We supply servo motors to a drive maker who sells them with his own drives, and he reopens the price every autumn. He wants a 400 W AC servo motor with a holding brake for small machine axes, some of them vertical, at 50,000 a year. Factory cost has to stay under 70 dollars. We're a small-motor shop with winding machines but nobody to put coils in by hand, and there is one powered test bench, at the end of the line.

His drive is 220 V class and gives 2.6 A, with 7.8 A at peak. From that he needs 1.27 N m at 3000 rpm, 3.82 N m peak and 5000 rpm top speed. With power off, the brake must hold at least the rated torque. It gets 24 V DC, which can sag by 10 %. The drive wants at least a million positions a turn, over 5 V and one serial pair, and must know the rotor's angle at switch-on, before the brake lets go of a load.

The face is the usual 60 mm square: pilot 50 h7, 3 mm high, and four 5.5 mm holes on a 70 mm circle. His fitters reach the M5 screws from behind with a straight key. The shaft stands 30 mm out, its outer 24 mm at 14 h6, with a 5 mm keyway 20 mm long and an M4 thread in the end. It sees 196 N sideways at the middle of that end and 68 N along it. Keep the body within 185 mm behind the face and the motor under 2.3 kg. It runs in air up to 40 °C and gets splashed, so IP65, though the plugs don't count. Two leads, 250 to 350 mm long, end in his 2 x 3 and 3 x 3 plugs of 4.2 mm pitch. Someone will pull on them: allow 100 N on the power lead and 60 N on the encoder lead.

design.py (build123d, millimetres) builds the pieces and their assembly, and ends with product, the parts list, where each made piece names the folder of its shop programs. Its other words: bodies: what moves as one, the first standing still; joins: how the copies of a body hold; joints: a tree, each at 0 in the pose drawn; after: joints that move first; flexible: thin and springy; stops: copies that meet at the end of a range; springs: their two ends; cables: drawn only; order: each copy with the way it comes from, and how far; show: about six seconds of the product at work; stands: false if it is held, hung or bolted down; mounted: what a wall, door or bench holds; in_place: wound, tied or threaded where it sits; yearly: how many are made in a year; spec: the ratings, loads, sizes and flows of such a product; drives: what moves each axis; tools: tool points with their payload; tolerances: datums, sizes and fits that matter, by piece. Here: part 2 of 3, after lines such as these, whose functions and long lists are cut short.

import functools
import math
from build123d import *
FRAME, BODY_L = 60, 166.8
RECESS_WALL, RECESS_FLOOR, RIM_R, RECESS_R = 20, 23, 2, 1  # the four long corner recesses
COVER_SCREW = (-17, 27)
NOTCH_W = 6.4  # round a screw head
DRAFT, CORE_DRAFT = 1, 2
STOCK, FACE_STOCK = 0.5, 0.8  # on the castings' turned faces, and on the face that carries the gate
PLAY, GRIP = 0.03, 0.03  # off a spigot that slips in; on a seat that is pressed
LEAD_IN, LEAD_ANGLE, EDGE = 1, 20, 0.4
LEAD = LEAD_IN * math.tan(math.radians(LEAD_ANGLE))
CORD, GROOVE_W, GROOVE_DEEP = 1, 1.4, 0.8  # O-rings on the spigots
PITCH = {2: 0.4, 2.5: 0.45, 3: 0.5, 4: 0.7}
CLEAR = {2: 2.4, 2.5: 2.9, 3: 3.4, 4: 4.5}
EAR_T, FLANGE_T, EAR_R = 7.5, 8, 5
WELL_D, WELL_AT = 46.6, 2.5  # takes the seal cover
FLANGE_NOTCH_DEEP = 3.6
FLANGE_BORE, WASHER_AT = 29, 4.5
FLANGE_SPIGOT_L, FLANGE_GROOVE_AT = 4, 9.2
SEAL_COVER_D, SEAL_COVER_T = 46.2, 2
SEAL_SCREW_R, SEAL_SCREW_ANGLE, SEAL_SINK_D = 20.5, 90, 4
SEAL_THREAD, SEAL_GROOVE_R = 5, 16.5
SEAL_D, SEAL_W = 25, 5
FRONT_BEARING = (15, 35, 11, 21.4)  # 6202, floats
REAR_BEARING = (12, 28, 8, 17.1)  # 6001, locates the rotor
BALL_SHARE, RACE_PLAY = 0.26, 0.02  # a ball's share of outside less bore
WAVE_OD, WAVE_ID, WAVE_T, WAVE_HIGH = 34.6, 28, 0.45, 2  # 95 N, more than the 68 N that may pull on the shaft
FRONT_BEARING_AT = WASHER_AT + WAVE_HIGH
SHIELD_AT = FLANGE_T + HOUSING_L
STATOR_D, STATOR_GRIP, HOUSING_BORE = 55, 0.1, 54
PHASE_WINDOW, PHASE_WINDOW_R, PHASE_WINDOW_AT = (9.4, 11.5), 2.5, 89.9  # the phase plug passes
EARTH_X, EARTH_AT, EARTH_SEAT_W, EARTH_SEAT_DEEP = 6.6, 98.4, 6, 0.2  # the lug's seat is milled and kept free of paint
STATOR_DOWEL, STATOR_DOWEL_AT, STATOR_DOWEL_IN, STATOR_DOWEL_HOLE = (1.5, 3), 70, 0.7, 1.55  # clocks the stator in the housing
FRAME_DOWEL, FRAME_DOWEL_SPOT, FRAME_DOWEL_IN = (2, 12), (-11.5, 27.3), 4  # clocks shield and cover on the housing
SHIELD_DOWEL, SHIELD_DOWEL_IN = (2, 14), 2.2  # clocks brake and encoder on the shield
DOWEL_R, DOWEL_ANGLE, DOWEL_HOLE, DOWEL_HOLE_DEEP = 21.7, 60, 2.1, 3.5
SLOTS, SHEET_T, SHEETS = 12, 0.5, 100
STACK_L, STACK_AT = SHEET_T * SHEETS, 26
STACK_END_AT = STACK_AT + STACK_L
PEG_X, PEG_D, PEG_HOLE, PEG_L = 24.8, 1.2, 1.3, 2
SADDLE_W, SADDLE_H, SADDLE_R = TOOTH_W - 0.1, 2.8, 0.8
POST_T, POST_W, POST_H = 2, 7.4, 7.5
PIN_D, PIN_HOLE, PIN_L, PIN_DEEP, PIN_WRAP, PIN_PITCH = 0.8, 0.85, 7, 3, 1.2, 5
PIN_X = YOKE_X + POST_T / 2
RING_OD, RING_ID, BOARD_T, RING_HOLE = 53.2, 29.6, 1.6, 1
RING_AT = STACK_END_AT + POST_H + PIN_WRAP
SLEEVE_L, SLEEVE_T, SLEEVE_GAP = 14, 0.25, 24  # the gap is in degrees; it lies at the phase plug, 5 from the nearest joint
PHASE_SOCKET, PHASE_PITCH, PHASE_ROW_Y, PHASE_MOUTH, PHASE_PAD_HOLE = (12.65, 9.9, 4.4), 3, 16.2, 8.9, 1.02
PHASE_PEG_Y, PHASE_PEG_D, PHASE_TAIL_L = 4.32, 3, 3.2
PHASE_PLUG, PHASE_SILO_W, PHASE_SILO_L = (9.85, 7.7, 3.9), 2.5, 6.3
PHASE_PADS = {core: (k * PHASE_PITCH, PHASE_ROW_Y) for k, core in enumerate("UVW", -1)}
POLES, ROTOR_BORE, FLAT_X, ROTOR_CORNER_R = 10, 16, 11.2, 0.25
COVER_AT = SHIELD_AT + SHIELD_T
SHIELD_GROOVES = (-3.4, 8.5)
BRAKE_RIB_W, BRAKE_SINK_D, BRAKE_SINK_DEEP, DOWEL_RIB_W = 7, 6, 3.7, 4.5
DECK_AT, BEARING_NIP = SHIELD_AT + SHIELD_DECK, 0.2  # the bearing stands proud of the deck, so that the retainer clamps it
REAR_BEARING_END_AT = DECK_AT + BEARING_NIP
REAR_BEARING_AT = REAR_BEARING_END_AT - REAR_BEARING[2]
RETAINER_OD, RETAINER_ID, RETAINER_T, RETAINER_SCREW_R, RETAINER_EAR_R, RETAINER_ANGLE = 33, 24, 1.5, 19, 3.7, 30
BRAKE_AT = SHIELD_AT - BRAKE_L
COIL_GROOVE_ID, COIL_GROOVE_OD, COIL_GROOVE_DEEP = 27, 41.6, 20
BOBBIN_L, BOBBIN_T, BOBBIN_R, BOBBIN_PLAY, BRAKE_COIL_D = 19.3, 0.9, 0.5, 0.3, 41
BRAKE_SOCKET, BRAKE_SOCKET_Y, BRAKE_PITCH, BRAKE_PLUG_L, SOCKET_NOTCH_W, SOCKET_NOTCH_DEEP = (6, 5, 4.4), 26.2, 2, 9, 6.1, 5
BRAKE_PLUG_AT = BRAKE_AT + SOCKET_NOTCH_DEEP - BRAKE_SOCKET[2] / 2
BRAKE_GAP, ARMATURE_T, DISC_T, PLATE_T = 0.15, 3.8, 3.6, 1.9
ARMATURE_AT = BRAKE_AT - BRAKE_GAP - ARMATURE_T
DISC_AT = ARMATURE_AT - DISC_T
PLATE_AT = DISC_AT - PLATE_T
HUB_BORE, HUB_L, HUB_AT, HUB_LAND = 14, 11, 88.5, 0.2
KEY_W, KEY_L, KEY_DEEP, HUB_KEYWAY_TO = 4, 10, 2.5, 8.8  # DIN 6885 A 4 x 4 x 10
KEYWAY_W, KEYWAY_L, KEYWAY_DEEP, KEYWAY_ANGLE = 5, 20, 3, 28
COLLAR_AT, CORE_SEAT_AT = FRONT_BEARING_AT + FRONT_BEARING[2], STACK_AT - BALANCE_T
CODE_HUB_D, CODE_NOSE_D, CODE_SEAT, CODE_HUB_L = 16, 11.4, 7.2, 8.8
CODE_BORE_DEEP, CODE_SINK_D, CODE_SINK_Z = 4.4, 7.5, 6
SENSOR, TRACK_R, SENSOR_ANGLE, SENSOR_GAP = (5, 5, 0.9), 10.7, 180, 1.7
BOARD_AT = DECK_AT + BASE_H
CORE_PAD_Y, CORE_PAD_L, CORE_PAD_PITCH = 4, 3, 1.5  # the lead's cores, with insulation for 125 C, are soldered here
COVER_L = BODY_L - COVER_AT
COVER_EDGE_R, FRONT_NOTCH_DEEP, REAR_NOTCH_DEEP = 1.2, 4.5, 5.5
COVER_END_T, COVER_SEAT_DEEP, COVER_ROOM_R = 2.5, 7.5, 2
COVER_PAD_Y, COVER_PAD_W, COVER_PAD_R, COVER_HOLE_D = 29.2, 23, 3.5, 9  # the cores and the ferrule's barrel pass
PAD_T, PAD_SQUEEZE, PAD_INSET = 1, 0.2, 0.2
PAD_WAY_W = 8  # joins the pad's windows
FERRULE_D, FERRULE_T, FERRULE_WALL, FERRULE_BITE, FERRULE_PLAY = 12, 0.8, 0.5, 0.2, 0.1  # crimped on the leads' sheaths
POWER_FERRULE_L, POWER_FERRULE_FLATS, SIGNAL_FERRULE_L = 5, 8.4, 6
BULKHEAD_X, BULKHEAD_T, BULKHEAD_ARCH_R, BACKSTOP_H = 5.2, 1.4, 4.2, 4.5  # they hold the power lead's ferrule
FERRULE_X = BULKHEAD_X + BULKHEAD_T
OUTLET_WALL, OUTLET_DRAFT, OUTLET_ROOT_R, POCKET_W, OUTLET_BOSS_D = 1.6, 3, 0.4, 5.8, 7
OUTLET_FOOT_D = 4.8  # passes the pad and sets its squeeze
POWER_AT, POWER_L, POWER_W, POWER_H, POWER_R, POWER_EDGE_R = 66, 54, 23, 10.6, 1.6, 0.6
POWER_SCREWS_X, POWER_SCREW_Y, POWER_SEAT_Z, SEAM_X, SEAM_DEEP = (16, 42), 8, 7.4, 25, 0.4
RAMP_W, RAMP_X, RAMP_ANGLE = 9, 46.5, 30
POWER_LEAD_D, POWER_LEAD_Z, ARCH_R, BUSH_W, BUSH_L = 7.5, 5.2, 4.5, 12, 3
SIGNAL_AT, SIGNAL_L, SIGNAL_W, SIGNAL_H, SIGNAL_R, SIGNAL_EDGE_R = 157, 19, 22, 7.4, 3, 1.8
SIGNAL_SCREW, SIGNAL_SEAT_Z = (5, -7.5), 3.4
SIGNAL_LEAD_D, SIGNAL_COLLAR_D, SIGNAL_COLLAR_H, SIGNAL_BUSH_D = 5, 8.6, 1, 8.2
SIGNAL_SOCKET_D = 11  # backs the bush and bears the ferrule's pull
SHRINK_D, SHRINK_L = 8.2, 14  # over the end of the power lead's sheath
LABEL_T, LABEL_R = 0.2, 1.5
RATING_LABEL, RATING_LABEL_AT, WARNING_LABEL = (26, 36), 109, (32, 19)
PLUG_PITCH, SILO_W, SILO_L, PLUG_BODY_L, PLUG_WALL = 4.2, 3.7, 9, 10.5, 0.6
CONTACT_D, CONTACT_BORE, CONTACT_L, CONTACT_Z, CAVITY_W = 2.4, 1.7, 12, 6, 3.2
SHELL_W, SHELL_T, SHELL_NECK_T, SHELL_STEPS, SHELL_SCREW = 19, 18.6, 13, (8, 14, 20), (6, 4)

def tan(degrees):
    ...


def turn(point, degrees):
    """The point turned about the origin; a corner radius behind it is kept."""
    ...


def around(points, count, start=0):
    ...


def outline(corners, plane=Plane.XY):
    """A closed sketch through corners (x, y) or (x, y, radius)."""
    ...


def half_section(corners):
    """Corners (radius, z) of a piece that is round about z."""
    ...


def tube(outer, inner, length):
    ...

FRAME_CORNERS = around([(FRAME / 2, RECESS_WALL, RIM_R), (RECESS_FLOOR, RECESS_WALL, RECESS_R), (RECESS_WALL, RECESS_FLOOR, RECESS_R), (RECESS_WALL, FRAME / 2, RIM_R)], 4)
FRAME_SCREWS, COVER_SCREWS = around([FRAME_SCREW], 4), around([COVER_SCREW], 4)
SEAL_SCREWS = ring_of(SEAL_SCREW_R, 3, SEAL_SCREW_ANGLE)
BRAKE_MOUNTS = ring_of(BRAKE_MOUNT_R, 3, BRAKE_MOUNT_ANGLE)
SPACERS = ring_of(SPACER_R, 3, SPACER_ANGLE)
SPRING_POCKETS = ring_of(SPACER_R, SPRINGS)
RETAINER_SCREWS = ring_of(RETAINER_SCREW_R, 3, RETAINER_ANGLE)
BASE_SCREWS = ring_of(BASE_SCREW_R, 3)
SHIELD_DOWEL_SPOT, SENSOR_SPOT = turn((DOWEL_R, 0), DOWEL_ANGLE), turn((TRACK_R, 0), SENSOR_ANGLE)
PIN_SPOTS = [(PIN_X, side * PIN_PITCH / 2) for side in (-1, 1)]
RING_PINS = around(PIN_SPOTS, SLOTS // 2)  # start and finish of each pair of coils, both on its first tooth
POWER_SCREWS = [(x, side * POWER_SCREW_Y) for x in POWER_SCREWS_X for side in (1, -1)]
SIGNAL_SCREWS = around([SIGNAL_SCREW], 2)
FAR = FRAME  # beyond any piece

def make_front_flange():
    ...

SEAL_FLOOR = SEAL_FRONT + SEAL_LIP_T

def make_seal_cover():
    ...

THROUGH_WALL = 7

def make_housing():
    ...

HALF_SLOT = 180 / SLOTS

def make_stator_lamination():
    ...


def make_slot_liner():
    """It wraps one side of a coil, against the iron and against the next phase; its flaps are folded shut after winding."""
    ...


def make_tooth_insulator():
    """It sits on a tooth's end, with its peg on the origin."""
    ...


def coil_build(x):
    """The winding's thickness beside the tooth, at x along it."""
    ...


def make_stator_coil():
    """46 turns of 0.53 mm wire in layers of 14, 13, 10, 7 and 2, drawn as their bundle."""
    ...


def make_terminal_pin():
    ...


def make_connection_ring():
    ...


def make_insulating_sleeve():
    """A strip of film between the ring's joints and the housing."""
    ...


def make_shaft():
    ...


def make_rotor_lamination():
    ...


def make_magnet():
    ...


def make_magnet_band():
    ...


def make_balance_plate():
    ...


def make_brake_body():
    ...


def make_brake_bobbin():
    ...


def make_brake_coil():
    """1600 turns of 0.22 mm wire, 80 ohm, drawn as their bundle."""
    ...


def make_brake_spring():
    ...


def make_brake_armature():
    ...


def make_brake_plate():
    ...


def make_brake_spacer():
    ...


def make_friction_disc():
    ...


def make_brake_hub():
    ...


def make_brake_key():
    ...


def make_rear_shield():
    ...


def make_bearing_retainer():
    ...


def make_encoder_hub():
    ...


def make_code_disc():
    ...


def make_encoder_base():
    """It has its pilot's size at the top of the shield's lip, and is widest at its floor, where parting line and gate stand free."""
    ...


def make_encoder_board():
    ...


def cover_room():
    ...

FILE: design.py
@functools.cache
def cover_casting():
    foot, seats = Plane.XY.offset(-FACE_STOCK), COVER_L - REAR_NOTCH_DEEP + FACE_STOCK
    half = NOTCH_W / 2 - seats * tan(DRAFT)
    x, y = COVER_SCREW[0] + half, COVER_SCREW[1] - half
    notched = around([*FRAME_CORNERS[2:4], (x, FRAME / 2, RIM_R), (x, y, half), (y - RECESS_WALL - RECESS_FLOOR, y, RIM_R)], 4)
    with BuildPart() as casting:
        extrude(outline(notched, foot), COVER_L + FACE_STOCK, dir=(0, 0, 1))
        draft(casting.faces().sort_by(Axis.Z)[1:-1], foot, DRAFT)
        fillet(casting.faces().sort_by(Axis.Z)[-1].edges(), COVER_EDGE_R)  # the blend runs on round the screws' notches
        extrude(outline(FRAME_CORNERS, foot), seats, dir=(0, 0, 1), taper=DRAFT)
        add(cover_room(), mode=Mode.SUBTRACT)
    return casting.part


COVER_SEAT = [(HOUSING_BORE / 2 + LEAD, 0), (HOUSING_BORE / 2, LEAD_IN), (HOUSING_BORE / 2, COVER_SEAT_DEEP)]
COVER_TOP = Plane((0, COVER_PAD_Y, SIGNAL_AT - COVER_AT), x_dir=(0, 0, 1), z_dir=(0, 1, 0))
COVER_PAD_FRONT = -SIGNAL_L / 2 - 0.5


def make_encoder_cover():
    with BuildPart() as cover:
        add(cover_casting())
        revolve(half_section([(0, -FAR), (FAR, -FAR), (FAR, 0), *COVER_SEAT, (0, COVER_SEAT_DEEP)]), Axis.Z, mode=Mode.SUBTRACT)
        with Locations(*COVER_SCREWS):
            Hole(CLEAR[3] / 2)
        with Locations(FRAME_DOWEL_SPOT):
            Hole(DOWEL_HOLE / 2, DOWEL_HOLE_DEEP)
        with BuildSketch(COVER_TOP):  # a level seat for the outlet
            with Locations((COVER_PAD_FRONT, 0)):
                RectangleRounded(2 * SIGNAL_L, COVER_PAD_W, COVER_PAD_R, align=(Align.MIN, Align.CENTER))
        extrude(amount=2, mode=Mode.SUBTRACT)
        with BuildSketch(COVER_TOP):
            Circle(COVER_HOLE_D / 2)
            with Locations(*SIGNAL_SCREWS):
                Circle(2.5 / 2)
        extrude(amount=-THROUGH_WALL, mode=Mode.SUBTRACT)
        with BuildSketch(COVER_TOP):  # sinks the ferrule's flange
            Circle(FERRULE_D / 2 + FERRULE_PLAY)
        extrude(amount=-FERRULE_T, mode=Mode.SUBTRACT)
    return cover.part


# ---------------------------------------------------------------- outlets; x runs to the rear, z up

PAD_H = PAD_T - PAD_SQUEEZE


def screw_slots(screws, width, z):
    """Round-ended slots from each screw out through the nearer side."""
    with BuildSketch(Plane.XY.offset(z)) as sketch:
        with Locations(*[(x, y + math.copysign(POCKET_W / 2, y)) for x, y in screws]):
            SlotCenterToCenter(POCKET_W, width, rotation=90)
    return sketch.sketch


def outlet_feet(screws):
    with BuildPart() as feet:
        with BuildSketch():
            with Locations(*screws):
                Circle(OUTLET_FOOT_D / 2)
        extrude(amount=-PAD_H)
    return feet.part


def outlet_holes(screws, seat):
    """Cored from below, through the feet and up to the screws' seats."""
    with BuildPart() as holes:
        with BuildSketch(Plane.XY.offset(-PAD_H)):
            with Locations(*screws):
                Circle(CLEAR[2.5] / 2 + (seat + PAD_H) * tan(DRAFT / 2))
        extrude(amount=seat + PAD_H, taper=DRAFT / 2)
    return holes.part


def ramp(front, width):
    """The slanted recess in the power outlet's rear end."""
    with BuildPart() as wedge:
        with BuildSketch(Plane.XY.offset(POWER_H)):
            with Locations((POWER_L, 0)):
                Rectangle(POWER_L, width)
        extrude(amount=-POWER_H, taper=CORE_DRAFT)
        side = [(front, POWER_H), (front + POWER_H * tan(RAMP_ANGLE), 0), (POWER_L + 1, 0), (POWER_L + 1, POWER_H)]
        extrude(outline(side, Plane.XZ), width, both=True, mode=Mode.INTERSECT)
    return wedge.part


def arch(radius, centre, x):
    """The opening for the power lead and its collar, so high over the foot."""
    foot = radius + centre * tan(OUTLET_DRAFT)
    with BuildSketch(Plane.YZ.offset(x)) as sketch:
        with BuildLine():
            Polyline((radius, centre), (foot, 0), (-foot, 0), (-radius, centre))
            ThreePointArc((-radius, centre), (0, centre + radius), (radius, centre))
        make_face()
    return sketch.sketch


def power_outlet_room():
    roof = POWER_H - OUTLET_WALL
    with BuildPart() as room:
        with BuildSketch():
            with Locations((POWER_L / 2, 0)):
                RectangleRounded(POWER_L - 2 * OUTLET_WALL, POWER_W - 2 * OUTLET_WALL, 1)
        extrude(amount=roof, taper=OUTLET_DRAFT)
        fillet(room.faces().sort_by(Axis.Z)[-1].edges(), OUTLET_ROOT_R)
        add(ramp(RAMP_X - OUTLET_WALL / math.cos(math.radians(RAMP_ANGLE)), RAMP_W + 2 * OUTLET_WALL), mode=Mode.SUBTRACT)
        extrude(screw_slots(POWER_SCREWS, POCKET_W + 2 * OUTLET_WALL, POWER_H), POWER_SEAT_Z - OUTLET_WALL - POWER_H, taper=CORE_DRAFT, mode=Mode.SUBTRACT)
        extrude(screw_slots(POWER_SCREWS, OUTLET_BOSS_D, POWER_SEAT_Z), -POWER_SEAT_Z, taper=DRAFT, mode=Mode.SUBTRACT)
        for x, width, depth in ((BULKHEAD_X, POWER_W, roof), (FERRULE_X + FERRULE_T + FERRULE_PLAY, FERRULE_D + 2, BACKSTOP_H)):  # before and behind the ferrule's flange
            with BuildSketch(Plane.XY.offset(roof)):
                with Locations((x, 0)):
                    Rectangle(BULKHEAD_T, width, align=(Align.MIN, Align.CENTER))
            extrude(amount=-depth, taper=DRAFT / 2, mode=Mode.SUBTRACT)
        add(outlet_holes(POWER_SCREWS, POWER_SEAT_Z))
        extrude(arch(ARCH_R, POWER_LEAD_Z - PAD_H, -1), 2 * OUTLET_WALL + 1, dir=(1, 0, 0))
        extrude(arch(BULKHEAD_ARCH_R, POWER_LEAD_Z - PAD_H, BULKHEAD_X), BULKHEAD_T + POWER_FERRULE_L, dir=(1, 0, 0))
    return room.part


def make_power_outlet():
    with BuildPart() as outlet:
        with BuildSketch():
            with Locations((POWER_L / 2, 0)):
                RectangleRounded(POWER_L, POWER_W, POWER_R)
        extrude(amount=POWER_H, taper=OUTLET_DRAFT)
        fillet(outlet.faces().sort_by(Axis.Z)[-1].edges(), POWER_EDGE_R)
        add(ramp(RAMP_X, RAMP_W), mode=Mode.SUBTRACT)
        vee = SEAM_DEEP * math.sqrt(2)  # the seam between the power and the brake section
        with Locations((SEAM_X, 0, POWER_H)):
            Box(vee, POWER_W, vee, rotation=(0, 45, 0), mode=Mode.SUBTRACT)
        with Locations(*[Location((SEAM_X, side * POWER_W / 2, 0), (side * OUTLET_DRAFT, 0, 0)) for side in (1, -1)]):
            Box(vee, vee, 3 * POWER_H, rotation=(0, 0, 45), mode=Mode.SUBTRACT)
        extrude(screw_slots(POWER_SCREWS, POCKET_W, POWER_H), POWER_SEAT_Z - POWER_H, taper=CORE_DRAFT, mode=Mode.SUBTRACT)
        add(outlet_feet(POWER_SCREWS))
        add(power_outlet_room(), mode=Mode.SUBTRACT)
    return outlet.part


BUSH_X = OUTLET_WALL + (POWER_H - OUTLET_WALL) * tan(OUTLET_DRAFT)


def make_power_outlet_pad():
    with BuildPart() as pad:
        with BuildSketch():
            with Locations((POWER_L / 2, 0)):
                RectangleRounded(POWER_L - 2 * PAD_INSET, POWER_W - 2 * PAD_INSET, POWER_R)
        extrude(amount=PAD_T)
        with BuildSketch(Plane.XY.shift_origin((-POWER_AT, 0, 0))):  # one window for both plugs, the earth lug and its wire
            with Locations((PHASE_WINDOW_AT - PHASE_WINDOW[0] / 2, 0)):
                RectangleRounded(2 * PHASE_WINDOW[0], PHASE_WINDOW[1], PHASE_WINDOW_R, align=(Align.MIN, Align.CENTER))
            with Locations((EARTH_AT, 0)):
                SlotCenterToCenter(2 * EARTH_X, EARTH_SEAT_W, rotation=90)
            SlotCenterPoint((EARTH_AT, 0), (BRAKE_PLUG_AT, 0), PAD_WAY_W)
        extrude(amount=PAD_T, mode=Mode.SUBTRACT)
        with BuildSketch():
            with Locations(*POWER_SCREWS):
                Circle(OUTLET_FOOT_D / 2)
        extrude(amount=PAD_T, mode=Mode.SUBTRACT)
        with BuildSketch():  # the bush that seals the lead
            with Locations((BUSH_X, 0)):
                RectangleRounded(BUSH_L, BUSH_W, 0.8, align=(Align.MIN, Align.CENTER))
        extrude(amount=PAD_T + POWER_H - OUTLET_WALL)
        extrude(arch(ARCH_R + PAD_SQUEEZE / 2, POWER_LEAD_Z, 2 * PAD_INSET), BUSH_X, dir=(1, 0, 0))  # the collar that fills the arch
        with BuildSketch(Plane.YZ):
            with Locations((0, POWER_LEAD_Z)):
                Circle(POWER_LEAD_D / 2 - PAD_SQUEEZE)
        extrude(amount=BUSH_X + BUSH_L, mode=Mode.SUBTRACT)
    return pad.part


SIGNAL_ROOF = SIGNAL_H - OUTLET_WALL


def encoder_outlet_room():
    with BuildPart() as room:
        with BuildSketch():
            RectangleRounded(SIGNAL_L - 2 * OUTLET_WALL, SIGNAL_W - 2 * OUTLET_WALL, SIGNAL_R - OUTLET_WALL)
        extrude(amount=SIGNAL_ROOF, taper=OUTLET_DRAFT)
        fillet(room.faces().sort_by(Axis.Z)[-1].edges(), OUTLET_ROOT_R)
        extrude(screw_slots(SIGNAL_SCREWS, POCKET_W + 2 * OUTLET_WALL, SIGNAL_H), -SIGNAL_H, taper=CORE_DRAFT, mode=Mode.SUBTRACT)
        with BuildSketch(Plane.XY.offset(SIGNAL_ROOF)):
            Circle(SIGNAL_SOCKET_D / 2)
        extrude(amount=-SIGNAL_ROOF, taper=DRAFT / 2, mode=Mode.SUBTRACT)
        add(outlet_holes(SIGNAL_SCREWS, SIGNAL_SEAT_Z))
        with BuildSketch():
            Circle(SIGNAL_BUSH_D / 2)
        extrude(amount=SIGNAL_ROOF, taper=OUTLET_DRAFT)
        with BuildSketch(Plane.XY.offset(SIGNAL_ROOF)):
            Circle(SIGNAL_LEAD_D / 2 + 0.15)
        extrude(amount=OUTLET_WALL + SIGNAL_COLLAR_H, taper=DRAFT)
    return room.part


def make_encoder_outlet():
    with BuildPart() as outlet:
        with BuildSketch():
            RectangleRounded(SIGNAL_L, SIGNAL_W, SIGNAL_R)
        extrude(amount=SIGNAL_H, taper=OUTLET_DRAFT)
        fillet(outlet.faces().sort_by(Axis.Z)[-1].edges(), SIGNAL_EDGE_R)
        with BuildSketch(Plane.XY.offset(SIGNAL_H)):
            Circle(SIGNAL_COLLAR_D / 2)
        extrude(amount=SIGNAL_COLLAR_H, taper=30)
        extrude(screw_slots(SIGNAL_SCREWS, POCKET_W, SIGNAL_H), SIGNAL_SEAT_Z - SIGNAL_H, taper=CORE_DRAFT, mode=Mode.SUBTRACT)
        add(outlet_feet(SIGNAL_SCREWS))
        add(encoder_outlet_room(), mode=Mode.SUBTRACT)
    return outlet.part


def make_encoder_outlet_pad():
    with BuildPart() as pad:
        with BuildSketch():
            RectangleRounded(SIGNAL_L - 2 * PAD_INSET, SIGNAL_W - 2 * PAD_INSET, SIGNAL_R)
        extrude(amount=PAD_T)
        with BuildSketch(Plane.XY.offset(PAD_T)):  # the bush that seals the lead
            Circle(SIGNAL_BUSH_D / 2)
        extrude(amount=SIGNAL_ROOF, taper=OUTLET_DRAFT)
        Hole(SIGNAL_LEAD_D / 2 - PAD_SQUEEZE)
        with Locations(*SIGNAL_SCREWS):
            Hole(OUTLET_FOOT_D / 2)
    return pad.part


def label(size):
    with BuildPart() as film:
        with BuildSketch():
            RectangleRounded(*size, LABEL_R)
        extrude(amount=LABEL_T)
    return film.part


def make_rating_label():
    return label(RATING_LABEL)


def make_warning_label():
    return label(WARNING_LABEL)


# ---------------------------------------------------------------- bought parts

HEADS = {2.5: (4.5, 2.5, 2), 3: (5.5, 3, 2.5), 4: (7, 4, 3)}  # ISO 4762: head, its height, key
PAN_HEADS = {2.5: (5, 2.1), 3: (5.6, 2.4)}  # ISO 7045
LOCK_D, LOCK_T = 5.7, 0.8


def shank(size, length):
    tip = 0.12 * size
    return [(0, -length), (size / 2 - tip, -length), (size / 2, tip - length)]


def cross_recess(width, top):
    with BuildPart() as recess:
        with BuildSketch(Plane.XY.offset(top)):
            Rectangle(width, width / 4)
            Rectangle(width / 4, width)
        extrude(amount=-width / 2)
        with Locations((0, 0, top)):
            Cone(width / 6, width / 2, width / 2, align=(Align.CENTER, Align.CENTER, Align.MAX), mode=Mode.INTERSECT)
    return recess.part


def make_cap_screw(size, length):
    head, high, key = HEADS[size]
    with BuildPart() as screw:
        revolve(half_section([*shank(size, length), (size / 2, 0), (head / 2, 0), (head / 2, 0.9 * high), (head / 2 - 0.1 * high, high), (0, high)]), Axis.Z)
        with BuildSketch(Plane.XY.offset(high)):
            RegularPolygon(key / 2, 6, major_radius=False)
        extrude(amount=-0.55 * high, mode=Mode.SUBTRACT)
    return screw.part


def make_pan_screw(size, length):
    head, high = PAN_HEADS[size]
    with BuildPart() as screw:
        revolve(half_section([*shank(size, length), (size / 2, 0), (head / 2, 0), (head / 2, high, 0.55 * high), (0, high)]), Axis.Z)
        add(cross_recess(size, high), mode=Mode.SUBTRACT)
    return screw.part


def with_lock_washer(screw):
    """An M3 screw with its captive spring washer, whose underside is the origin."""
    with BuildPart() as sems:
        with Locations((0, 0, LOCK_T)):
            add(screw)
        Cylinder(LOCK_D / 2, LOCK_T, align=(Align.CENTER, Align.CENTER, Align.MIN))
    return sems.part


def make_frame_screw(length):
    return with_lock_washer(make_cap_screw(3, length))


def make_earth_screw():
    return with_lock_washer(make_pan_screw(3, 5))


def make_dowel(diameter, length):
    with BuildPart() as dowel:
        Cylinder(diameter / 2, length, align=(Align.CENTER, Align.CENTER, Align.MIN))
        chamfer(dowel.edges().filter_by(GeomType.CIRCLE), diameter / 10)
    return dowel.part


def make_ferrule(lead, length, flats=FRAME):
    """As crimped into the sheath; its flange lies on z = 0, toward the lead's free end."""
    bore = lead - 2 * FERRULE_BITE
    with BuildPart() as ferrule:
        with BuildSketch():
            Circle(FERRULE_D / 2)
            Rectangle(FRAME, flats, mode=Mode.INTERSECT)
        extrude(amount=FERRULE_T)
        Cylinder(bore / 2 + FERRULE_WALL, length, align=(Align.CENTER, Align.CENTER, Align.MIN))
        Hole(bore / 2)
    return ferrule.part


def make_shrink_sleeve():
    return tube(SHRINK_D, POWER_LEAD_D, SHRINK_L)


def make_seal_cover_screw():
    with BuildPart() as screw:
        revolve(half_section([*shank(2, 6), (1, 1 - SEAL_SINK_D / 2), (SEAL_SINK_D / 2 - 0.1, -0.1), (SEAL_SINK_D / 2 - 0.1, 0), (0, 0)]), Axis.Z)
        add(cross_recess(2.2, 0), mode=Mode.SUBTRACT)
    return screw.part


def make_shell_nut():
    with BuildPart() as nut:
        with BuildSketch():
            RegularPolygon(2.5, 6, major_radius=False)
            Circle(2.5 / 2, mode=Mode.SUBTRACT)
        extrude(amount=2)
    return nut.part


def make_inner_ring(bearing):
    bore, outside, width, shoulder = bearing
    with BuildPart() as ring:
        add(tube(shoulder, bore, width))
        chamfer(ring.edges().filter_by(GeomType.CIRCLE).group_by(SortBy.RADIUS)[0], 0.3)
        with Locations((0, 0, width / 2)):
            Torus((outside + bore) / 4, BALL_SHARE * (outside - bore) / 2 + RACE_PLAY, mode=Mode.SUBTRACT)
    return ring.part


def make_outer_ring(bearing):
    """With its shields and its row of balls."""
    bore, outside, width, shoulder = bearing
    with BuildPart() as ring:
        add(tube(outside, shoulder + 0.6, width))
        chamfer(ring.edges().filter_by(GeomType.CIRCLE).group_by(SortBy.RADIUS)[-1], 0.3)
        with Locations((0, 0, width / 2)):
            Torus((outside + bore) / 4, BALL_SHARE * (outside - bore) / 2)
    return ring.part


def make_wave_washer():
    wave = (WAVE_HIGH - WAVE_T) / 2
    rims = [Edge.make_spline([(*turn((d / 2, 0), a), wave + wave * math.cos(math.radians(3 * a))) for a in range(0, 360, 10)], periodic=True) for d in (WAVE_ID, WAVE_OD)]
    with BuildPart() as washer:
        extrude(Face.make_surface_from_curves(*rims), amount=WAVE_T, dir=(0, 0, 1))
    return washer.part


def make_shaft_seal():
    r, h, w = FRONT_BEARING[0] / 2, (SEAL_D - FRONT_BEARING[0]) / 2, SEAL_W
    case = [(0.93, 0), (1, 0.1), (1, 0.9), (0.93, 1), (0.76, 1), (0.72, 0.95), (0.72, 0.28)]
    lip = [(0.3, 0.28), (0.25, 0.42), (0.3, 0.56), (0.3, 0.76), (0.36, 0.8), (0.36, 0.88), (0.3, 0.95), (0.23, 0.95), (-0.05, 0.72), (0.205, 0.28), (0.22, 0)]
    with BuildPart() as seal:
        revolve(half_section([(r + a * h, b * w) for a, b in case] + [(r + a * w, b * w) for a, b in lip]), Axis.Z)
        with Locations((0, 0, 0.66 * w)):
            Torus(r + 0.34 * w, 0.07 * w)  # the garter spring
    return seal.part


def make_o_ring(bore):
    with BuildPart() as ring:
        Torus((bore + CORD) / 2, CORD / 2)
    return ring.part


def make_encoder_sensor():
    """One chip in a clear case: LED, amplifiers and interpolator."""
    with BuildPart() as sensor:
        Box(*SENSOR, align=(Align.CENTER, Align.CENTER, Align.MAX))
    return sensor.part


def keyed_ways(count, pitch, size, y, z):
    """A row of square ways across y, each with two corners cut off, so that the plug goes in one way only."""
    with BuildSketch(Plane.XZ.offset(-y)) as sketch:
        with Locations((0, z)), GridLocations(pitch, 0, count, 1):
            Rectangle(*size)
        chamfer(sketch.vertices().group_by(Axis.Y)[0], size[1] / 5)
    return sketch.sketch


def wire_holes(count, pitch, diameter, y, z):
    with BuildSketch(Plane.XZ.offset(-y)) as sketch:
        with Locations((0, z)), GridLocations(pitch, 0, count, 1):
            Circle(diameter / 2)
    return sketch.sketch


def make_phase_socket():
    """Its mouth lies on y = 0, and its seat on z = 0."""
    high = PHASE_SOCKET[2]
    with BuildPart() as socket:
        Box(*PHASE_SOCKET, align=(Align.CENTER, Align.MAX, Align.MIN))
        extrude(keyed_ways(3, PHASE_PITCH, (PHASE_SILO_W, PHASE_SILO_W), 0, high / 2), PHASE_SILO_L + 0.2, mode=Mode.SUBTRACT)
        extrude(outline([(-0.4, high), (-2, high + 1), (-3, high + 1), (-3, high)], Plane.YZ), 0.7, both=True)  # the ramp for the latch
        with BuildSketch():
            with Locations((0, -PHASE_MOUTH)), GridLocations(PHASE_PITCH, 0, 3, 1):
                Rectangle(0.64, 0.64)
            with Locations((0, PHASE_PEG_Y - PHASE_MOUTH)):
                Circle(PHASE_PEG_D / 2 - PLAY)
        extrude(amount=-PHASE_TAIL_L)
    return socket.part


def make_phase_plug():
    middle, (_, length, thick) = PHASE_SOCKET[2] / 2, PHASE_PLUG
    latch = [(3, 0), (3, 1.4), (-3.1, 1.4), (-3.1, 0.7), (-4, 0.7), (-4.6, 2.2), (5.5, 2.2), (5.5, 3), (length, 3), (length, 1.8), (4.2, 1.4), (4.2, 0)]
    with BuildPart() as plug:
        with Locations((0, 0, middle)):
            Box(*PHASE_PLUG, align=(Align.CENTER, Align.MIN, Align.CENTER))
        extrude(keyed_ways(3, PHASE_PITCH, (PHASE_SILO_W - 2 * PLAY, PHASE_SILO_W - 2 * PLAY), 0, middle), PHASE_SILO_L)
        extrude(outline([(y, middle + thick / 2 + z) for y, z in latch], Plane.YZ), 1.7, both=True)
        extrude(wire_holes(3, PHASE_PITCH, 2, length, middle), length / 2, mode=Mode.SUBTRACT)
    return plug.part


BRAKE_MOUTH = (BRAKE_SOCKET[0] - 1.2, BRAKE_SOCKET[2] - 1.2)
BRAKE_PLUG_END = BRAKE_PLUG_L - BRAKE_SOCKET[1] + 1


def make_brake_socket():
    with BuildPart() as socket:
        Box(*BRAKE_SOCKET, align=(Align.CENTER, Align.MAX, Align.CENTER))
        extrude(keyed_ways(1, BRAKE_PITCH, BRAKE_MOUTH, 0, 0), BRAKE_PLUG_L - BRAKE_PLUG_END, mode=Mode.SUBTRACT)
    return socket.part


def make_brake_plug():
    with BuildPart() as plug:
        extrude(keyed_ways(1, BRAKE_PITCH, [size + 2 * GRIP for size in BRAKE_MOUTH], BRAKE_PLUG_END, 0), BRAKE_PLUG_L)
        with Locations((0, BRAKE_PLUG_END)):  # a collar to grip
            Box(BRAKE_SOCKET[0], 1, BRAKE_SOCKET[2], align=(Align.CENTER, Align.MAX, Align.CENTER))
        extrude(wire_holes(2, BRAKE_PITCH, 1.5, BRAKE_PLUG_END, 0), BRAKE_PLUG_END / 2, mode=Mode.SUBTRACT)
    return plug.part


LUG_D, LUG_T, LUG_NECK, LUG_BARREL_D, LUG_BARREL_L = 5.5, 0.7, 4.2, 3.2, 4.5


def make_earth_lug():
    with BuildPart() as lug:
        with BuildSketch():
            Circle(LUG_D / 2)
            Rectangle(LUG_NECK + 0.5, 0.8 * LUG_BARREL_D, align=(Align.MIN, Align.CENTER))
            Circle(3.2 / 2, mode=Mode.SUBTRACT)
        extrude(amount=LUG_T)
        with BuildSketch(Plane.YZ.offset(LUG_NECK)):
            with Locations((0, LUG_BARREL_D / 2 + 0.05)):
                Circle(LUG_BARREL_D / 2)
                Circle(LUG_BARREL_D / 2 - LUG_T, mode=Mode.SUBTRACT)
        extrude(amount=LUG_BARREL_L)
    return lug.part


def plug_ways(rows):
    return [((i - 1) * PLUG_PITCH, (j - (rows - 1) / 2) * PLUG_PITCH) for j in range(rows) for i in range(3)]


def make_plug_housing(rows):
    """Three ways by rows; the wires enter at z = 0, and the latch lies on +y."""
    width, depth = 3 * PLUG_PITCH + 2 * PLUG_WALL, rows * PLUG_PITCH + 2 * PLUG_WALL
    with BuildPart() as plug:
        Box(width, depth, PLUG_BODY_L, align=(Align.CENTER, Align.CENTER, Align.MIN))
        Box(width + 1.2, depth, 1, align=(Align.CENTER, Align.CENTER, Align.MIN))
        with BuildSketch(Plane.XY.offset(PLUG_BODY_L)) as silos:
            with Locations(*plug_ways(rows)):
                Rectangle(SILO_W, SILO_W)
            for x, y in plug_ways(rows)[::2]:  # every other one is keyed
                chamfer([v for v in silos.vertices() if abs(v.Y - y + SILO_W / 2) < 0.01 and abs(v.X - x) < SILO_W / 2 + 0.01], 0.8)
        extrude(amount=SILO_L)
        with Locations(*plug_ways(rows)):
            Box(CAVITY_W, CAVITY_W, 2 * CONTACT_Z, mode=Mode.SUBTRACT)
            Hole(CONTACT_D / 2)
        latch = [(0, 7), (1.8, 7), (2.2, 3.4), (3.6, 3.4), (3.6, 4.6), (3, 5), (3, 15.5), (2, 16.8), (0.6, 16.8), (0.6, 15), (1.8, 15), (1.8, 8.6), (0, 8.6)]
        extrude(outline([(depth / 2 + y, z) for y, z in latch], Plane.YZ), 1.9, both=True)
    return plug.part


def make_plug_contact():
    with BuildPart() as contact:
        add(tube(CONTACT_D, CONTACT_BORE, CONTACT_L))
        with Locations((0, 0, CONTACT_L / 3)):
            Cylinder(CONTACT_D / 2, 1)
    return contact.part


SHELL_L, SHELL_LAP = SHELL_STEPS[-1], 3
SHELL_SCREWS = [(side * SHELL_SCREW[0], SHELL_SCREW[1]) for side in (1, -1)]
SHELL_SEAT = SHELL_NECK_T / 2 - 2.2


def make_plug_shell(nut_side):
    """Half of the clamp shell, split at y = 0; the lead enters at z = 0."""
    neck, slope, _ = SHELL_STEPS
    with BuildPart() as shell:
        extrude(outline([(0, 0), (SHELL_NECK_T / 2, 0), (SHELL_NECK_T / 2, neck), (SHELL_T / 2, slope), (SHELL_T / 2, SHELL_L), (0, SHELL_L)], Plane.YZ), SHELL_W / 2, both=True)
        with BuildSketch(Plane.YZ):  # grip ribs
            with Locations(*[(SHELL_NECK_T / 2 + (SHELL_T - SHELL_NECK_T) / 2 * k / 5, neck + (slope - neck) * k / 5) for k in range(1, 5)]):
                Circle(0.4)
        extrude(amount=SHELL_W / 2 - 2, both=True)
        room = 3 * PLUG_PITCH + 2 * PLUG_WALL
        extrude(outline([(0, neck - 1), (SHELL_NECK_T / 2 - 1.6, neck - 1), (SHELL_NECK_T / 2 - 1.6, neck + 0.5), (room / 2, slope), (room / 2, SHELL_L), (0, SHELL_L)], Plane.YZ), room / 2, both=True, mode=Mode.SUBTRACT)
        with Locations((0, 0, SHELL_L - SHELL_LAP)):  # takes the plug's flange
            Box(room, room + 1.2, 1, align=(Align.CENTER, Align.CENTER, Align.MIN), mode=Mode.SUBTRACT)
        Cylinder(SIGNAL_LEAD_D / 2, 2 * neck, mode=Mode.SUBTRACT)
        with BuildSketch(Plane.XZ):
            with Locations(*SHELL_SCREWS):
                Circle(CLEAR[2.5] / 2)
        extrude(amount=-SHELL_T, mode=Mode.SUBTRACT)
        with BuildSketch(Plane.XZ.offset(-SHELL_SEAT)):
            with Locations(*SHELL_SCREWS):
                RegularPolygon(2.6, 6, major_radius=False, rotation=30) if nut_side else Circle(2.7)
        extrude(amount=-SHELL_T, mode=Mode.SUBTRACT)
    return shell.part


# ---------------------------------------------------------------- places

MOTOR = Plane((0, 0, FRAME / 2), x_dir=(-1, 0, 0), z_dir=(0, 1, 0)).location
ROTOR_ANGLE = 180 - KEYWAY_ANGLE
FLIP = Rot(180, 0, 0)


def at(behind, spot=(0, 0), angle=0):
    """A place on the motor's axis, so far behind the mounting face."""
    return MOTOR * Rot(0, 0, angle) * Pos(*spot, behind)


def on_top(behind, height, across=0):
    """A place for an outlet's parts, so high over the axis."""
    return MOTOR * Plane((across, height, behind), x_dir=(0, 0, 1), z_dir=(0, 1, 0)).location


TEETH = [360 * k / SLOTS for k in range(SLOTS)]
MAGNET_ANGLES = [ROTOR_ANGLE + 360 * k / POLES for k in range(POLES)]
POWER_PAD = on_top(POWER_AT, FRAME / 2)
SIGNAL_PAD = on_top(SIGNAL_AT, COVER_PAD_Y)
EARTH = on_top(EARTH_AT, FRAME / 2 - EARTH_SEAT_DEEP, EARTH_X) * Rot(0, 0, -90)
BOBBIN_AT = BRAKE_AT + COIL_GROOVE_DEEP - BOBBIN_L
PHASE_SOCKET_PLACE = at(RING_AT + BOARD_T, (0, PHASE_ROW_Y + PHASE_MOUTH))
BRAKE_SOCKET_PLACE = at(BRAKE_PLUG_AT, (0, BRAKE_SOCKET_Y))


def standing(entry, way, across):
    return Plane(entry, x_dir=Vector(way).cross(Vector(across)).cross(Vector(way)), z_dir=way).location


POWER_PLUG = standing((-75.6, 25, 20), (0.13, 0.06, -1), (-0.25, 1, 0))
SIGNAL_SHELL = standing((-79, 47, 30.9), (-0.36, 0.62, -0.7), (1, 0.9, 0.3))
SIGNAL_PLUG = SIGNAL_SHELL * Pos(0, 0, SHELL_L - SHELL_LAP) * Rot(0, 0, 90)
SIGNAL_WAYS = [plug_ways(3)[k] for k in (0, 3, 6, 7, 8)]  # data plus, data minus, 5 V, 0 V, screen
POWER_WAYS = ("B1", "V", "U", "B2", "PE", "W")  # pins 3, 2, 1 and 6, 5, 4, as the drive's cable has them
PHASE_WIRE, BRAKE_WIRE, CORE_WIRE, COIL_WIRE, PHASE_BEND, BRAKE_BEND = 1.6, 1.2, 0.8, 0.6, 5.2, 4.2
LEAD_Y, SHEATH_AT, SHEATH_Y, BARE_L = FRAME / 2 + POWER_LEAD_Z, POWER_AT + FERRULE_X + POWER_FERRULE_L + 0.4, COVER_PAD_Y - SIGNAL_FERRULE_L - 1, 14
# The power lead's cores: colour, diameter, place in the sheath
CORES = {"U": ("red", PHASE_WIRE, (-1.7, 1.5)), "V": ("white", PHASE_WIRE, (0, 2.3)), "W": ("black", PHASE_WIRE, (1.7, 1.5)),
         "PE": ("green", PHASE_WIRE, (-2, -1.1)), "B1": ("yellow", BRAKE_WIRE, (-0.5, -0.6)), "B2": ("blue", BRAKE_WIRE, (1.5, -0.6))}

if __name__ == "__main__":
    stator_sheet, rotor_sheet, insulator, liner, coil, magnet = make_stator_lamination(), make_rotor_lamination(), make_tooth_insulator(), make_slot_liner(), make_stator_coil(), make_magnet()
    pin, spring, spacer, balance, contact, nut = make_terminal_pin(), make_brake_spring(), make_brake_spacer(), make_balance_plate(), make_plug_contact(), make_shell_nut()
    shield_screw, cover_screw, m3x10 = make_frame_screw(12), make_frame_screw(40), make_cap_screw(3, 10)
    m3x12, m25x16, sunk, shield_ring = make_cap_screw(3, 12), make_cap_screw(2.5, 16), make_seal_cover_screw(), make_o_ring(HOUSING_BORE - 2 * GROOVE_DEEP)
    pan = {length: make_pan_screw(2.5, length) for length in (6, 8, 12, 20)}
    assembly = Compound(children=[
        at(FLANGE_T) * make_housing(),  # Housing-1
        on_top(STATOR_DOWEL_AT, STATOR_D / 2 - STATOR_DOWEL_IN) * make_dowel(*STATOR_DOWEL),  # Stator dowel-1
        at(SHIELD_AT - FRAME_DOWEL_IN, FRAME_DOWEL_SPOT) * make_dowel(*FRAME_DOWEL),  # Frame dowel-1
        at(0) * make_front_flange(),  # Front flange-1
        at(WELL_AT) * make_seal_cover(),  # Seal cover-1
        at(WELL_AT + SEAL_FLOOR + SEAL_W) * FLIP * make_shaft_seal(),  # Shaft seal-1
        at(WELL_AT - GROOVE_DEEP / 2) * make_o_ring(2 * SEAL_GROOVE_R - CORD),  # Seal cover O-ring-1
        *[at(WELL_AT - SEAL_COVER_T, p) * FLIP * sunk for p in SEAL_SCREWS],  # Seal cover screw
        *[at(FLANGE_NOTCH_DEEP, p) * FLIP * m3x12 for p in FRAME_SCREWS],  # Flange screw
        at(FLANGE_GROOVE_AT + GROOVE_W / 2) * make_o_ring(STATOR_D - 2 * GROOVE_DEEP),  # Flange O-ring-1
        at(WASHER_AT) * make_wave_washer(),  # Wave washer-1
        at(FRONT_BEARING_AT) * make_outer_ring(FRONT_BEARING),  # Front bearing outer-1
        at(FRONT_BEARING_AT) * make_inner_ring(FRONT_BEARING),  # Front bearing inner-1
        *[at(STACK_AT + k * SHEET_T, angle=a) * stator_sheet for a in TEETH for k in range(SHEETS)],  # Stator lamination
        *[at(STACK_AT + STACK_L / 2, angle=a) * side * liner for a in TEETH for side in (Location(), FLIP)],  # Slot liner
        *[at(STACK_AT, (PEG_X, 0), a) * FLIP * insulator for a in TEETH],  # Tooth insulator
        *[at(STACK_END_AT, (PEG_X, 0), a) * insulator for a in TEETH],  # Tooth insulator
        *[at(STACK_AT + STACK_L / 2, angle=a) * coil for a in TEETH],  # Stator coil
        *[at(STACK_END_AT + POST_H - PIN_DEEP, p) * pin for p in RING_PINS],  # Terminal pin
        at(RING_AT) * make_connection_ring(),  # Connection ring-1
        PHASE_SOCKET_PLACE * make_phase_socket(),  # Phase socket-1
        at(STACK_END_AT + 1, angle=90 + SLEEVE_GAP / 2) * make_insulating_sleeve(),  # Insulating sleeve-1
        at(0, angle=ROTOR_ANGLE) * make_shaft(),  # Shaft-1
        *[at(STACK_AT + k * SHEET_T, angle=ROTOR_ANGLE) * rotor_sheet for k in range(SHEETS)],  # Rotor lamination
        *[at(STACK_AT, angle=a) * magnet for a in MAGNET_ANGLES],  # Magnet
        at(STACK_AT) * make_magnet_band(),  # Magnet band-1
        *[at(behind) * balance for behind in (CORE_SEAT_AT, STACK_END_AT)],  # Balance plate
        at(HUB_AT + HUB_L / 2, (HUB_BORE / 2 - KEY_DEEP, 0), ROTOR_ANGLE) * Rot(0, 90, 0) * make_brake_key(),  # Brake key-1
        at(HUB_AT, angle=ROTOR_ANGLE) * make_brake_hub(),  # Brake hub-1
        at(DISC_AT, angle=ROTOR_ANGLE) * make_friction_disc(),  # Friction disc-1
        at(BRAKE_AT) * make_brake_body(),  # Brake body-1
        at(BOBBIN_AT) * make_brake_bobbin(),  # Brake bobbin-1
        at(BOBBIN_AT + 1) * make_brake_coil(),  # Brake coil-1
        BRAKE_SOCKET_PLACE * make_brake_socket(),  # Brake socket-1
        *[at(BRAKE_AT - BRAKE_GAP, p) * spring for p in SPRING_POCKETS],  # Brake spring
        at(ARMATURE_AT) * make_brake_armature(),  # Brake armature-1
        *[at(DISC_AT, p) * spacer for p in SPACERS],  # Brake spacer
        at(PLATE_AT) * make_brake_plate(),  # Brake plate-1
        *[at(PLATE_AT, p) * FLIP * m25x16 for p in SPACERS],  # Brake plate screw
        at(SHIELD_AT) * make_rear_shield(),  # Rear shield-1
        *[at(SHIELD_AT + z + GROOVE_W / 2) * shield_ring for z in SHIELD_GROOVES],  # Shield O-ring
        at(SHIELD_AT - SHIELD_DOWEL_IN, SHIELD_DOWEL_SPOT) * make_dowel(*SHIELD_DOWEL),  # Shield dowel-1
        *[at(DECK_AT - BRAKE_SINK_DEEP, p) * m3x10 for p in BRAKE_MOUNTS],  # Brake mounting screw
        *[at(COVER_AT, p) * shield_screw for p in FRAME_SCREWS],  # Shield screw
        at(REAR_BEARING_AT) * make_outer_ring(REAR_BEARING),  # Rear bearing outer-1
        at(REAR_BEARING_AT) * make_inner_ring(REAR_BEARING),  # Rear bearing inner-1
        at(REAR_BEARING_END_AT) * make_bearing_retainer(),  # Bearing retainer-1
        *[at(REAR_BEARING_END_AT + RETAINER_T, p) * pan[6] for p in RETAINER_SCREWS],  # Retainer screw
        at(DECK_AT) * make_encoder_base(),  # Encoder base-1
        at(REAR_BEARING_END_AT) * make_encoder_hub(),  # Encoder hub-1
        at(REAR_BEARING_END_AT + CODE_SEAT) * make_code_disc(),  # Code disc-1
        at(REAR_BEARING_END_AT + CODE_SINK_Z) * make_cap_screw(4, 10),  # Hub screw-1
        at(BOARD_AT) * make_encoder_board(),  # Encoder board-1
        at(BOARD_AT, SENSOR_SPOT) * make_encoder_sensor(),  # Encoder sensor-1
        *[at(BOARD_AT + BOARD_T, p) * pan[20] for p in BASE_SCREWS],  # Board screw
        at(COVER_AT) * make_encoder_cover(),  # Encoder cover-1
        *[at(BODY_L - REAR_NOTCH_DEEP, p) * cover_screw for p in COVER_SCREWS],  # Cover screw
        EARTH * make_earth_lug(),  # Earth lug-1
        EARTH * Pos(0, 0, LUG_T) * make_earth_screw(),  # Earth screw-1
        POWER_PAD * make_power_outlet_pad(),  # Power outlet pad-1
        POWER_PAD * Pos(FERRULE_X, 0, POWER_LEAD_Z) * Rot(0, 90, 0) * Rot(0, 0, 90) * make_ferrule(POWER_LEAD_D, POWER_FERRULE_L, POWER_FERRULE_FLATS),  # Power ferrule-1
        PHASE_SOCKET_PLACE * make_phase_plug(),  # Phase plug-1
        BRAKE_SOCKET_PLACE * make_brake_plug(),  # Brake plug-1
        POWER_PAD * Pos(0, 0, PAD_H) * make_power_outlet(),  # Power outlet-1
        *[POWER_PAD * Pos(*p, PAD_H + POWER_SEAT_Z) * pan[12] for p in POWER_SCREWS],  # Power outlet screw
        SIGNAL_PAD * FLIP * make_ferrule(SIGNAL_LEAD_D, SIGNAL_FERRULE_L),  # Encoder ferrule-1
        SIGNAL_PAD * make_encoder_outlet_pad(),  # Encoder outlet pad-1
        SIGNAL_PAD * Pos(0, 0, PAD_H) * make_encoder_outlet(),  # Encoder outlet-1
        *[SIGNAL_PAD * Pos(*p, PAD_H + SIGNAL_SEAT_Z) * pan[8] for p in SIGNAL_SCREWS],  # Encoder outlet screw
        at(RATING_LABEL_AT, (0, FRAME / 2), 90) * Rot(-90, 0, 0) * make_rating_label(),  # Rating label-1
        at(BODY_L) * make_warning_label(),  # Warning label-1
        POWER_PLUG * Pos(0, 0, -BARE_L - SHRINK_L) * make_shrink_sleeve(),  # Shrink sleeve-1
        POWER_PLUG * make_plug_housing(2),  # Power plug-1
        *[POWER_PLUG * Pos(*p, CONTACT_Z) * contact for p in plug_ways(2)],  # Power contact
        SIGNAL_PLUG * make_plug_housing(3),  # Encoder plug-1
        *[SIGNAL_PLUG * Pos(*p, CONTACT_Z) * contact for p in SIGNAL_WAYS],  # Encoder contact
        SIGNAL_SHELL * Rot(0, 0, 180) * make_plug_shell(False),  # Plug shell top-1
        SIGNAL_SHELL * make_plug_shell(True),  # Plug shell bottom-1
        *[SIGNAL_SHELL * Pos(x, -SHELL_SEAT, z) * Rot(90, 0, 0) * pan[12] for x, z in SHELL_SCREWS],  # Shell screw
        *[SIGNAL_SHELL * Pos(x, SHELL_SEAT, z) * Rot(-90, 0, 30) * nut for x, z in SHELL_SCREWS],  # Shell nut
    ])


# ---------------------------------------------------------------- wiring

def way(place, *stops):
    """A cable's stops, each a point and a direction at that place."""
    turned = Location((0, 0, 0), place.orientation)
    return [["frame", [round(v, 2) for v in (place * Pos(*p)).position], [round(v, 3) for v in (turned * Pos(*d)).position.normalized()]] for p, d in stops]


def sweep_of(before, points, after):
    """Stops on a smooth run through points, between two given stops."""
    chain = [Vector(before[1]), *map(Vector, points), Vector(after[1])]
    return way(Location(), *[(tuple(b), tuple((c - b).normalized() + (b - a).normalized())) for a, b, c in zip(chain, chain[1:], chain[2:])])


def wire(diameter, colour, *ways):
    return {"d": diameter, "finish": colour, "through": [stop for part in ways for stop in part]}


REARWARD, FORWARD, UP, DOWN = (0, 0, 1), (0, 0, -1), (0, 1, 0), (0, -1, 0)
CORE_PITCH, LOOP_R, LOOP_Y = 0.85, 7, 10
POWER_RUN = [(-2, 43, 71), (-9, 20, 86), (-14, -10, 105), (-27, -24, 120), (-45, -27, 127), (-61, -24, 123), (-75, -14, 107), (-80, -1, 88), (-82, 18, 66)]
SIGNAL_RUN = [(0, 152, 80), (-3, 136, 86), (-10, 116, 85), (-21, 85, 84), (-27, 39, 85), (-31, 8, 84), (-42, -3, 75), (-51, -1, 61), (-68, 27, 43)]


def leaving(core, lean):
    x, y = CORES[core][2]
    return (x, LEAD_Y + y, SHEATH_AT), (*lean, 1)


def phase_wire(core):
    x, z = PHASE_PADS[core][0], RING_AT + BOARD_T + PHASE_SOCKET[2] / 2
    top = PHASE_ROW_Y + PHASE_MOUTH + PHASE_PLUG[1]
    return way(MOTOR, leaving(core, (x / 30, 0.2)), ((0.85 * x, top + PHASE_BEND, z - PHASE_BEND), (x / 24, 0, 1)), ((x, top, z), DOWN), ((x, top - PHASE_PLUG[1] / 2, z), DOWN))


def brake_wire(core, side):
    """It passes between two phase wires, and over the phase plug and the earth lug."""
    x, top = side * BRAKE_PITCH / 2, BRAKE_SOCKET_Y + BRAKE_PLUG_END
    return way(MOTOR, leaving(core, (0, 0)), ((side * PHASE_PITCH / 2, LEAD_Y - 0.6, PHASE_WINDOW_AT - 3), REARWARD), ((x, top + BRAKE_BEND, BRAKE_PLUG_AT - BRAKE_BEND), REARWARD),
               ((x, top, BRAKE_PLUG_AT), DOWN), ((x, top - BRAKE_PLUG_END / 2, BRAKE_PLUG_AT), DOWN))


def earth_wire():
    """Its loop round the phase plug is slack, so that it parts last."""
    x, y = EARTH_X - LUG_NECK - LUG_BARREL_L, FRAME / 2 - EARTH_SEAT_DEEP + LUG_BARREL_D / 2
    return way(MOTOR, leaving("PE", (-0.15, 0)), ((-4.8, y + 2.6, PHASE_WINDOW_AT - 4.5), (-0.5, 0, 1)), ((x - PHASE_BEND, y + 1, EARTH_AT - PHASE_BEND), (0, -0.3, 1)),
               ((x, y, EARTH_AT), (1, 0, 0)), ((x + LUG_BARREL_L - 1, y, EARTH_AT), (1, 0, 0)))


def coil_ends(angle):
    """A pair of coils is one wire: from a pin to its first tooth, across to the second, and back to the other pin."""
    first, second, wrap = at(STACK_END_AT, angle=angle), at(STACK_END_AT, angle=angle + 2 * HALF_SLOT), POST_H + PIN_WRAP / 2
    start, finish = [way(first, ((x - PIN_D / 2, y, wrap), (1, 0, 0))) for x, y in PIN_SPOTS]
    return [way(first, ((WIRE_X, -PIN_PITCH / 2, COIL_TOP - 0.5), (1, 0, 2))) + start,
            way(at(STACK_AT, angle=angle), ((WIRE_X, 0, -COIL_TOP), (0, 3, -1))) + way(at(STACK_AT, angle=angle + 2 * HALF_SLOT), ((WIRE_X, 0, -COIL_TOP), (0, 3, 1))),
            way(second, ((WIRE_X, 0, COIL_TOP), (0, -2, 1))) + way(first, ((PIN_X - 3.5, PIN_PITCH, wrap - 0.3), (0.3, -1, 0.1))) + finish]


def service_loop(k):
    """An encoder core, k places off the middle one; its slack lets the cover be laid aside while the board is screwed on."""
    x, pad_z = k * CORE_PITCH, BOARD_AT + BOARD_T + CORE_WIRE / 2 + 0.05
    far = -2 * LOOP_R - x
    return way(MOTOR, ((x, SHEATH_Y, SIGNAL_AT), DOWN), ((x, -LOOP_Y, SIGNAL_AT), DOWN), ((-LOOP_R, -LOOP_Y - LOOP_R - x, SIGNAL_AT), (-1, 0, 0)), ((far, -LOOP_Y, SIGNAL_AT), UP),
               ((far, LOOP_Y, SIGNAL_AT - 1), UP), ((-LOOP_R, LOOP_Y + LOOP_R + x, pad_z + 3.7), (3, 0, -1)),
               ((k * CORE_PAD_PITCH, CORE_PAD_Y + CORE_PAD_L, pad_z), DOWN), ((k * CORE_PAD_PITCH, CORE_PAD_Y, pad_z), DOWN))


def lead(inside, run, plug):
    return inside + sweep_of(inside[-1], run, plug[0]) + plug


POWER_LEAD = lead(way(MOTOR, ((0, LEAD_Y, SHEATH_AT), FORWARD), ((0, LEAD_Y, POWER_AT - 2), FORWARD)), POWER_RUN, way(POWER_PLUG, ((0, 0, -BARE_L - SHRINK_L), REARWARD), ((0, 0, -BARE_L), REARWARD)))
SIGNAL_LEAD = lead(way(MOTOR, ((0, SHEATH_Y, SIGNAL_AT), UP), ((0, COVER_PAD_Y + PAD_H + SIGNAL_H + SIGNAL_COLLAR_H, SIGNAL_AT), UP)), SIGNAL_RUN,
                   way(SIGNAL_SHELL, ((0, 0, -2), REARWARD), ((0, 0, SHELL_STEPS[0]), REARWARD)))
SIGNAL_CORES = ("blue", "white", "brown", "grey", "green")
COIL_TOP, WIRE_X = SADDLE_H + coil_build(20.5), 20.5

# Supply, all from the cabinet, which also holds the fuses: the drive gives three phases of the 220 V class, 2.6 A rated and limited to
# 7.8 A, by the power plug, three cores of 0.75 mm2 and the phase plug to the connection ring and the twelve coils; earth runs to the lug
# on the housing. The stop button cuts the drive, and the relay that gives the brake coil 24 V DC, 0.3 A, by the yellow and blue cores and
# the brake plug. The drive gives the encoder board 5 V DC, 0.1 A, by the encoder plug, and reads it on one RS-485 pair; the board makes
# 3.3 V for its chips. The sensor knows the rotor's angle as soon as it has power, so the drive holds the load before the brake opens.
cables = [
    wire(POWER_LEAD_D, "black rubber", POWER_LEAD),
    *[wire(PHASE_WIRE, CORES[core][0] + " plastic", phase_wire(core)) for core in "UVW"],
    wire(PHASE_WIRE, "green plastic", earth_wire()),
    *[wire(BRAKE_WIRE, CORES[core][0] + " plastic", brake_wire(core, side)) for core, side in (("B1", -1), ("B2", 1))],
    *[wire(COIL_WIRE, "copper", way(MOTOR, *[((side * BRAKE_PITCH / 2, y, BRAKE_PLUG_AT), UP) for y in (BRAKE_COIL_D / 2 - 0.2, BRAKE_SOCKET_Y - BRAKE_SOCKET[1])])) for side in (-1, 1)],
    *[wire(d, colour + " plastic", way(POWER_PLUG, ((x * 0.55, y * 0.8, -BARE_L), REARWARD), ((x, y, 0), REARWARD), ((x, y, CONTACT_Z), REARWARD))) for (colour, d, _), (x, y) in zip([CORES[c] for c in POWER_WAYS], plug_ways(2))],
    wire(SIGNAL_LEAD_D, "black rubber", SIGNAL_LEAD),
    *[wire(CORE_WIRE, colour + " plastic", service_loop(k)) for k, colour in enumerate(SIGNAL_CORES, -2)],
    *[wire(CORE_WIRE, colour + " plastic", way(SIGNAL_PLUG, ((x * 0.35, y * 0.35, SHELL_STEPS[0] + SHELL_LAP - SHELL_L), REARWARD), ((x, y, 0), REARWARD), ((x, y, CONTACT_Z), REARWARD))) for colour, (x, y) in zip(SIGNAL_CORES, SIGNAL_WAYS)],
    *[wire(COIL_WIRE, "copper", stops) for a in TEETH[::2] for stops in coil_ends(a)],
]


# ---------------------------------------------------------------- the product

def copies(name, count, first=1):
    return [f"{name}-{k}" for k in range(first, first + count)]


def made(name, material, finish, **more):
    return {name: {"folder": name.lower().replace(" ", "_"), "material": material, "finish": finish, **more}}


def sems(name, length, finish, grams):
    thread = {"male": True, "d": 3, "pitch": PITCH[3], "from": [0, 0, 0], "to": [0, 0, LOCK_T - length]}
    return {"bought": f"{name} M3x{length} with captive spring washer", "material": "steel", "finish": finish, "grams": grams, "threads": [thread]}


def put(names, source, travel, **more):
    return {"put": names if isinstance(names, list) else [names], "from": source, "travel": travel, **more}


def towards(place, direction):
    return way(place, ((0, 0, 0), direction))[0][2]


def on_axis(behind):
    return [0, behind, FRAME / 2]


FRONT, REAR, ABOVE = [0, -1, 0], [0, 1, 0], [0, 0, 1]
BLACK = "#222b35 paint"
STACKS, ROTOR_SHEETS = [copies("Stator lamination", SHEETS, k * SHEETS + 1) for k in range(SLOTS)], copies("Rotor lamination", SHEETS)
LINERS = [copies("Slot liner", 2, 2 * k + 1) for k in range(SLOTS)]
COILS, MAGNETS, PINS = copies("Stator coil", SLOTS), copies("Magnet", POLES), copies("Terminal pin", SLOTS)
FRONT_INSULATORS, REAR_INSULATORS = copies("Tooth insulator", SLOTS), copies("Tooth insulator", SLOTS, SLOTS + 1)
POWER_PLUG_NAME = "Mini-Fit plug 2 x 3 with crimp contacts, 4.2 pitch, 600 V 9 A"
SIGNAL_PLUG_NAME = "plug 3 x 3 with crimp contacts and clamp shell, 4.2 pitch"


def segment(k):
    """A tooth is stacked in the die, insulated, and wound by turning it under the wire."""
    left, right = [towards(at(0, angle=TEETH[k]), (0, side, 0)) for side in (1, -1)]
    pins = [put(PINS[k:k + 2], REAR, 10)] if k % 2 == 0 else []
    return {"group": f"segment {k + 1}", "steps": [
        *[put(sheet, REAR, 5) for sheet in STACKS[k]], put(FRONT_INSULATORS[k], FRONT, 10), put(REAR_INSULATORS[k], REAR, 10), *pins,
        put(LINERS[k][0], left, 10), put(LINERS[k][1], right, 10), {"put": [COILS[k]], "in_place": "wound"}]}


product = {
    "name": "AC servo motor 400 W with holding brake, 60 mm flange",
    "yearly": 50000,
    "pieces": {
        **made("Housing", "aluminium 6063-T6", BLACK),
        **made("Front flange", "aluminium A380", "aluminium"),
        **made("Seal cover", "aluminium A380", "black paint"),
        **made("Rear shield", "aluminium A380", BLACK),
        **made("Encoder cover", "aluminium A380", BLACK),
        **made("Stator lamination", "electrical steel M400-50A", "steel"),
        **made("Slot liner", "PET", "white plastic", flexible=True),
        **made("Tooth insulator", "PPS-GF40", "#d8cfb4 plastic"),
        **made("Connection ring", "FR4", "green plastic"),
        **made("Insulating sleeve", "PET", "white plastic", flexible=True),
        **made("Shaft", "steel C45", "bright steel"),
        **made("Rotor lamination", "electrical steel M400-50A", "steel"),
        **made("Balance plate", "brass C260", "brass"),
        **made("Brake hub", "sintered steel", "steel"),
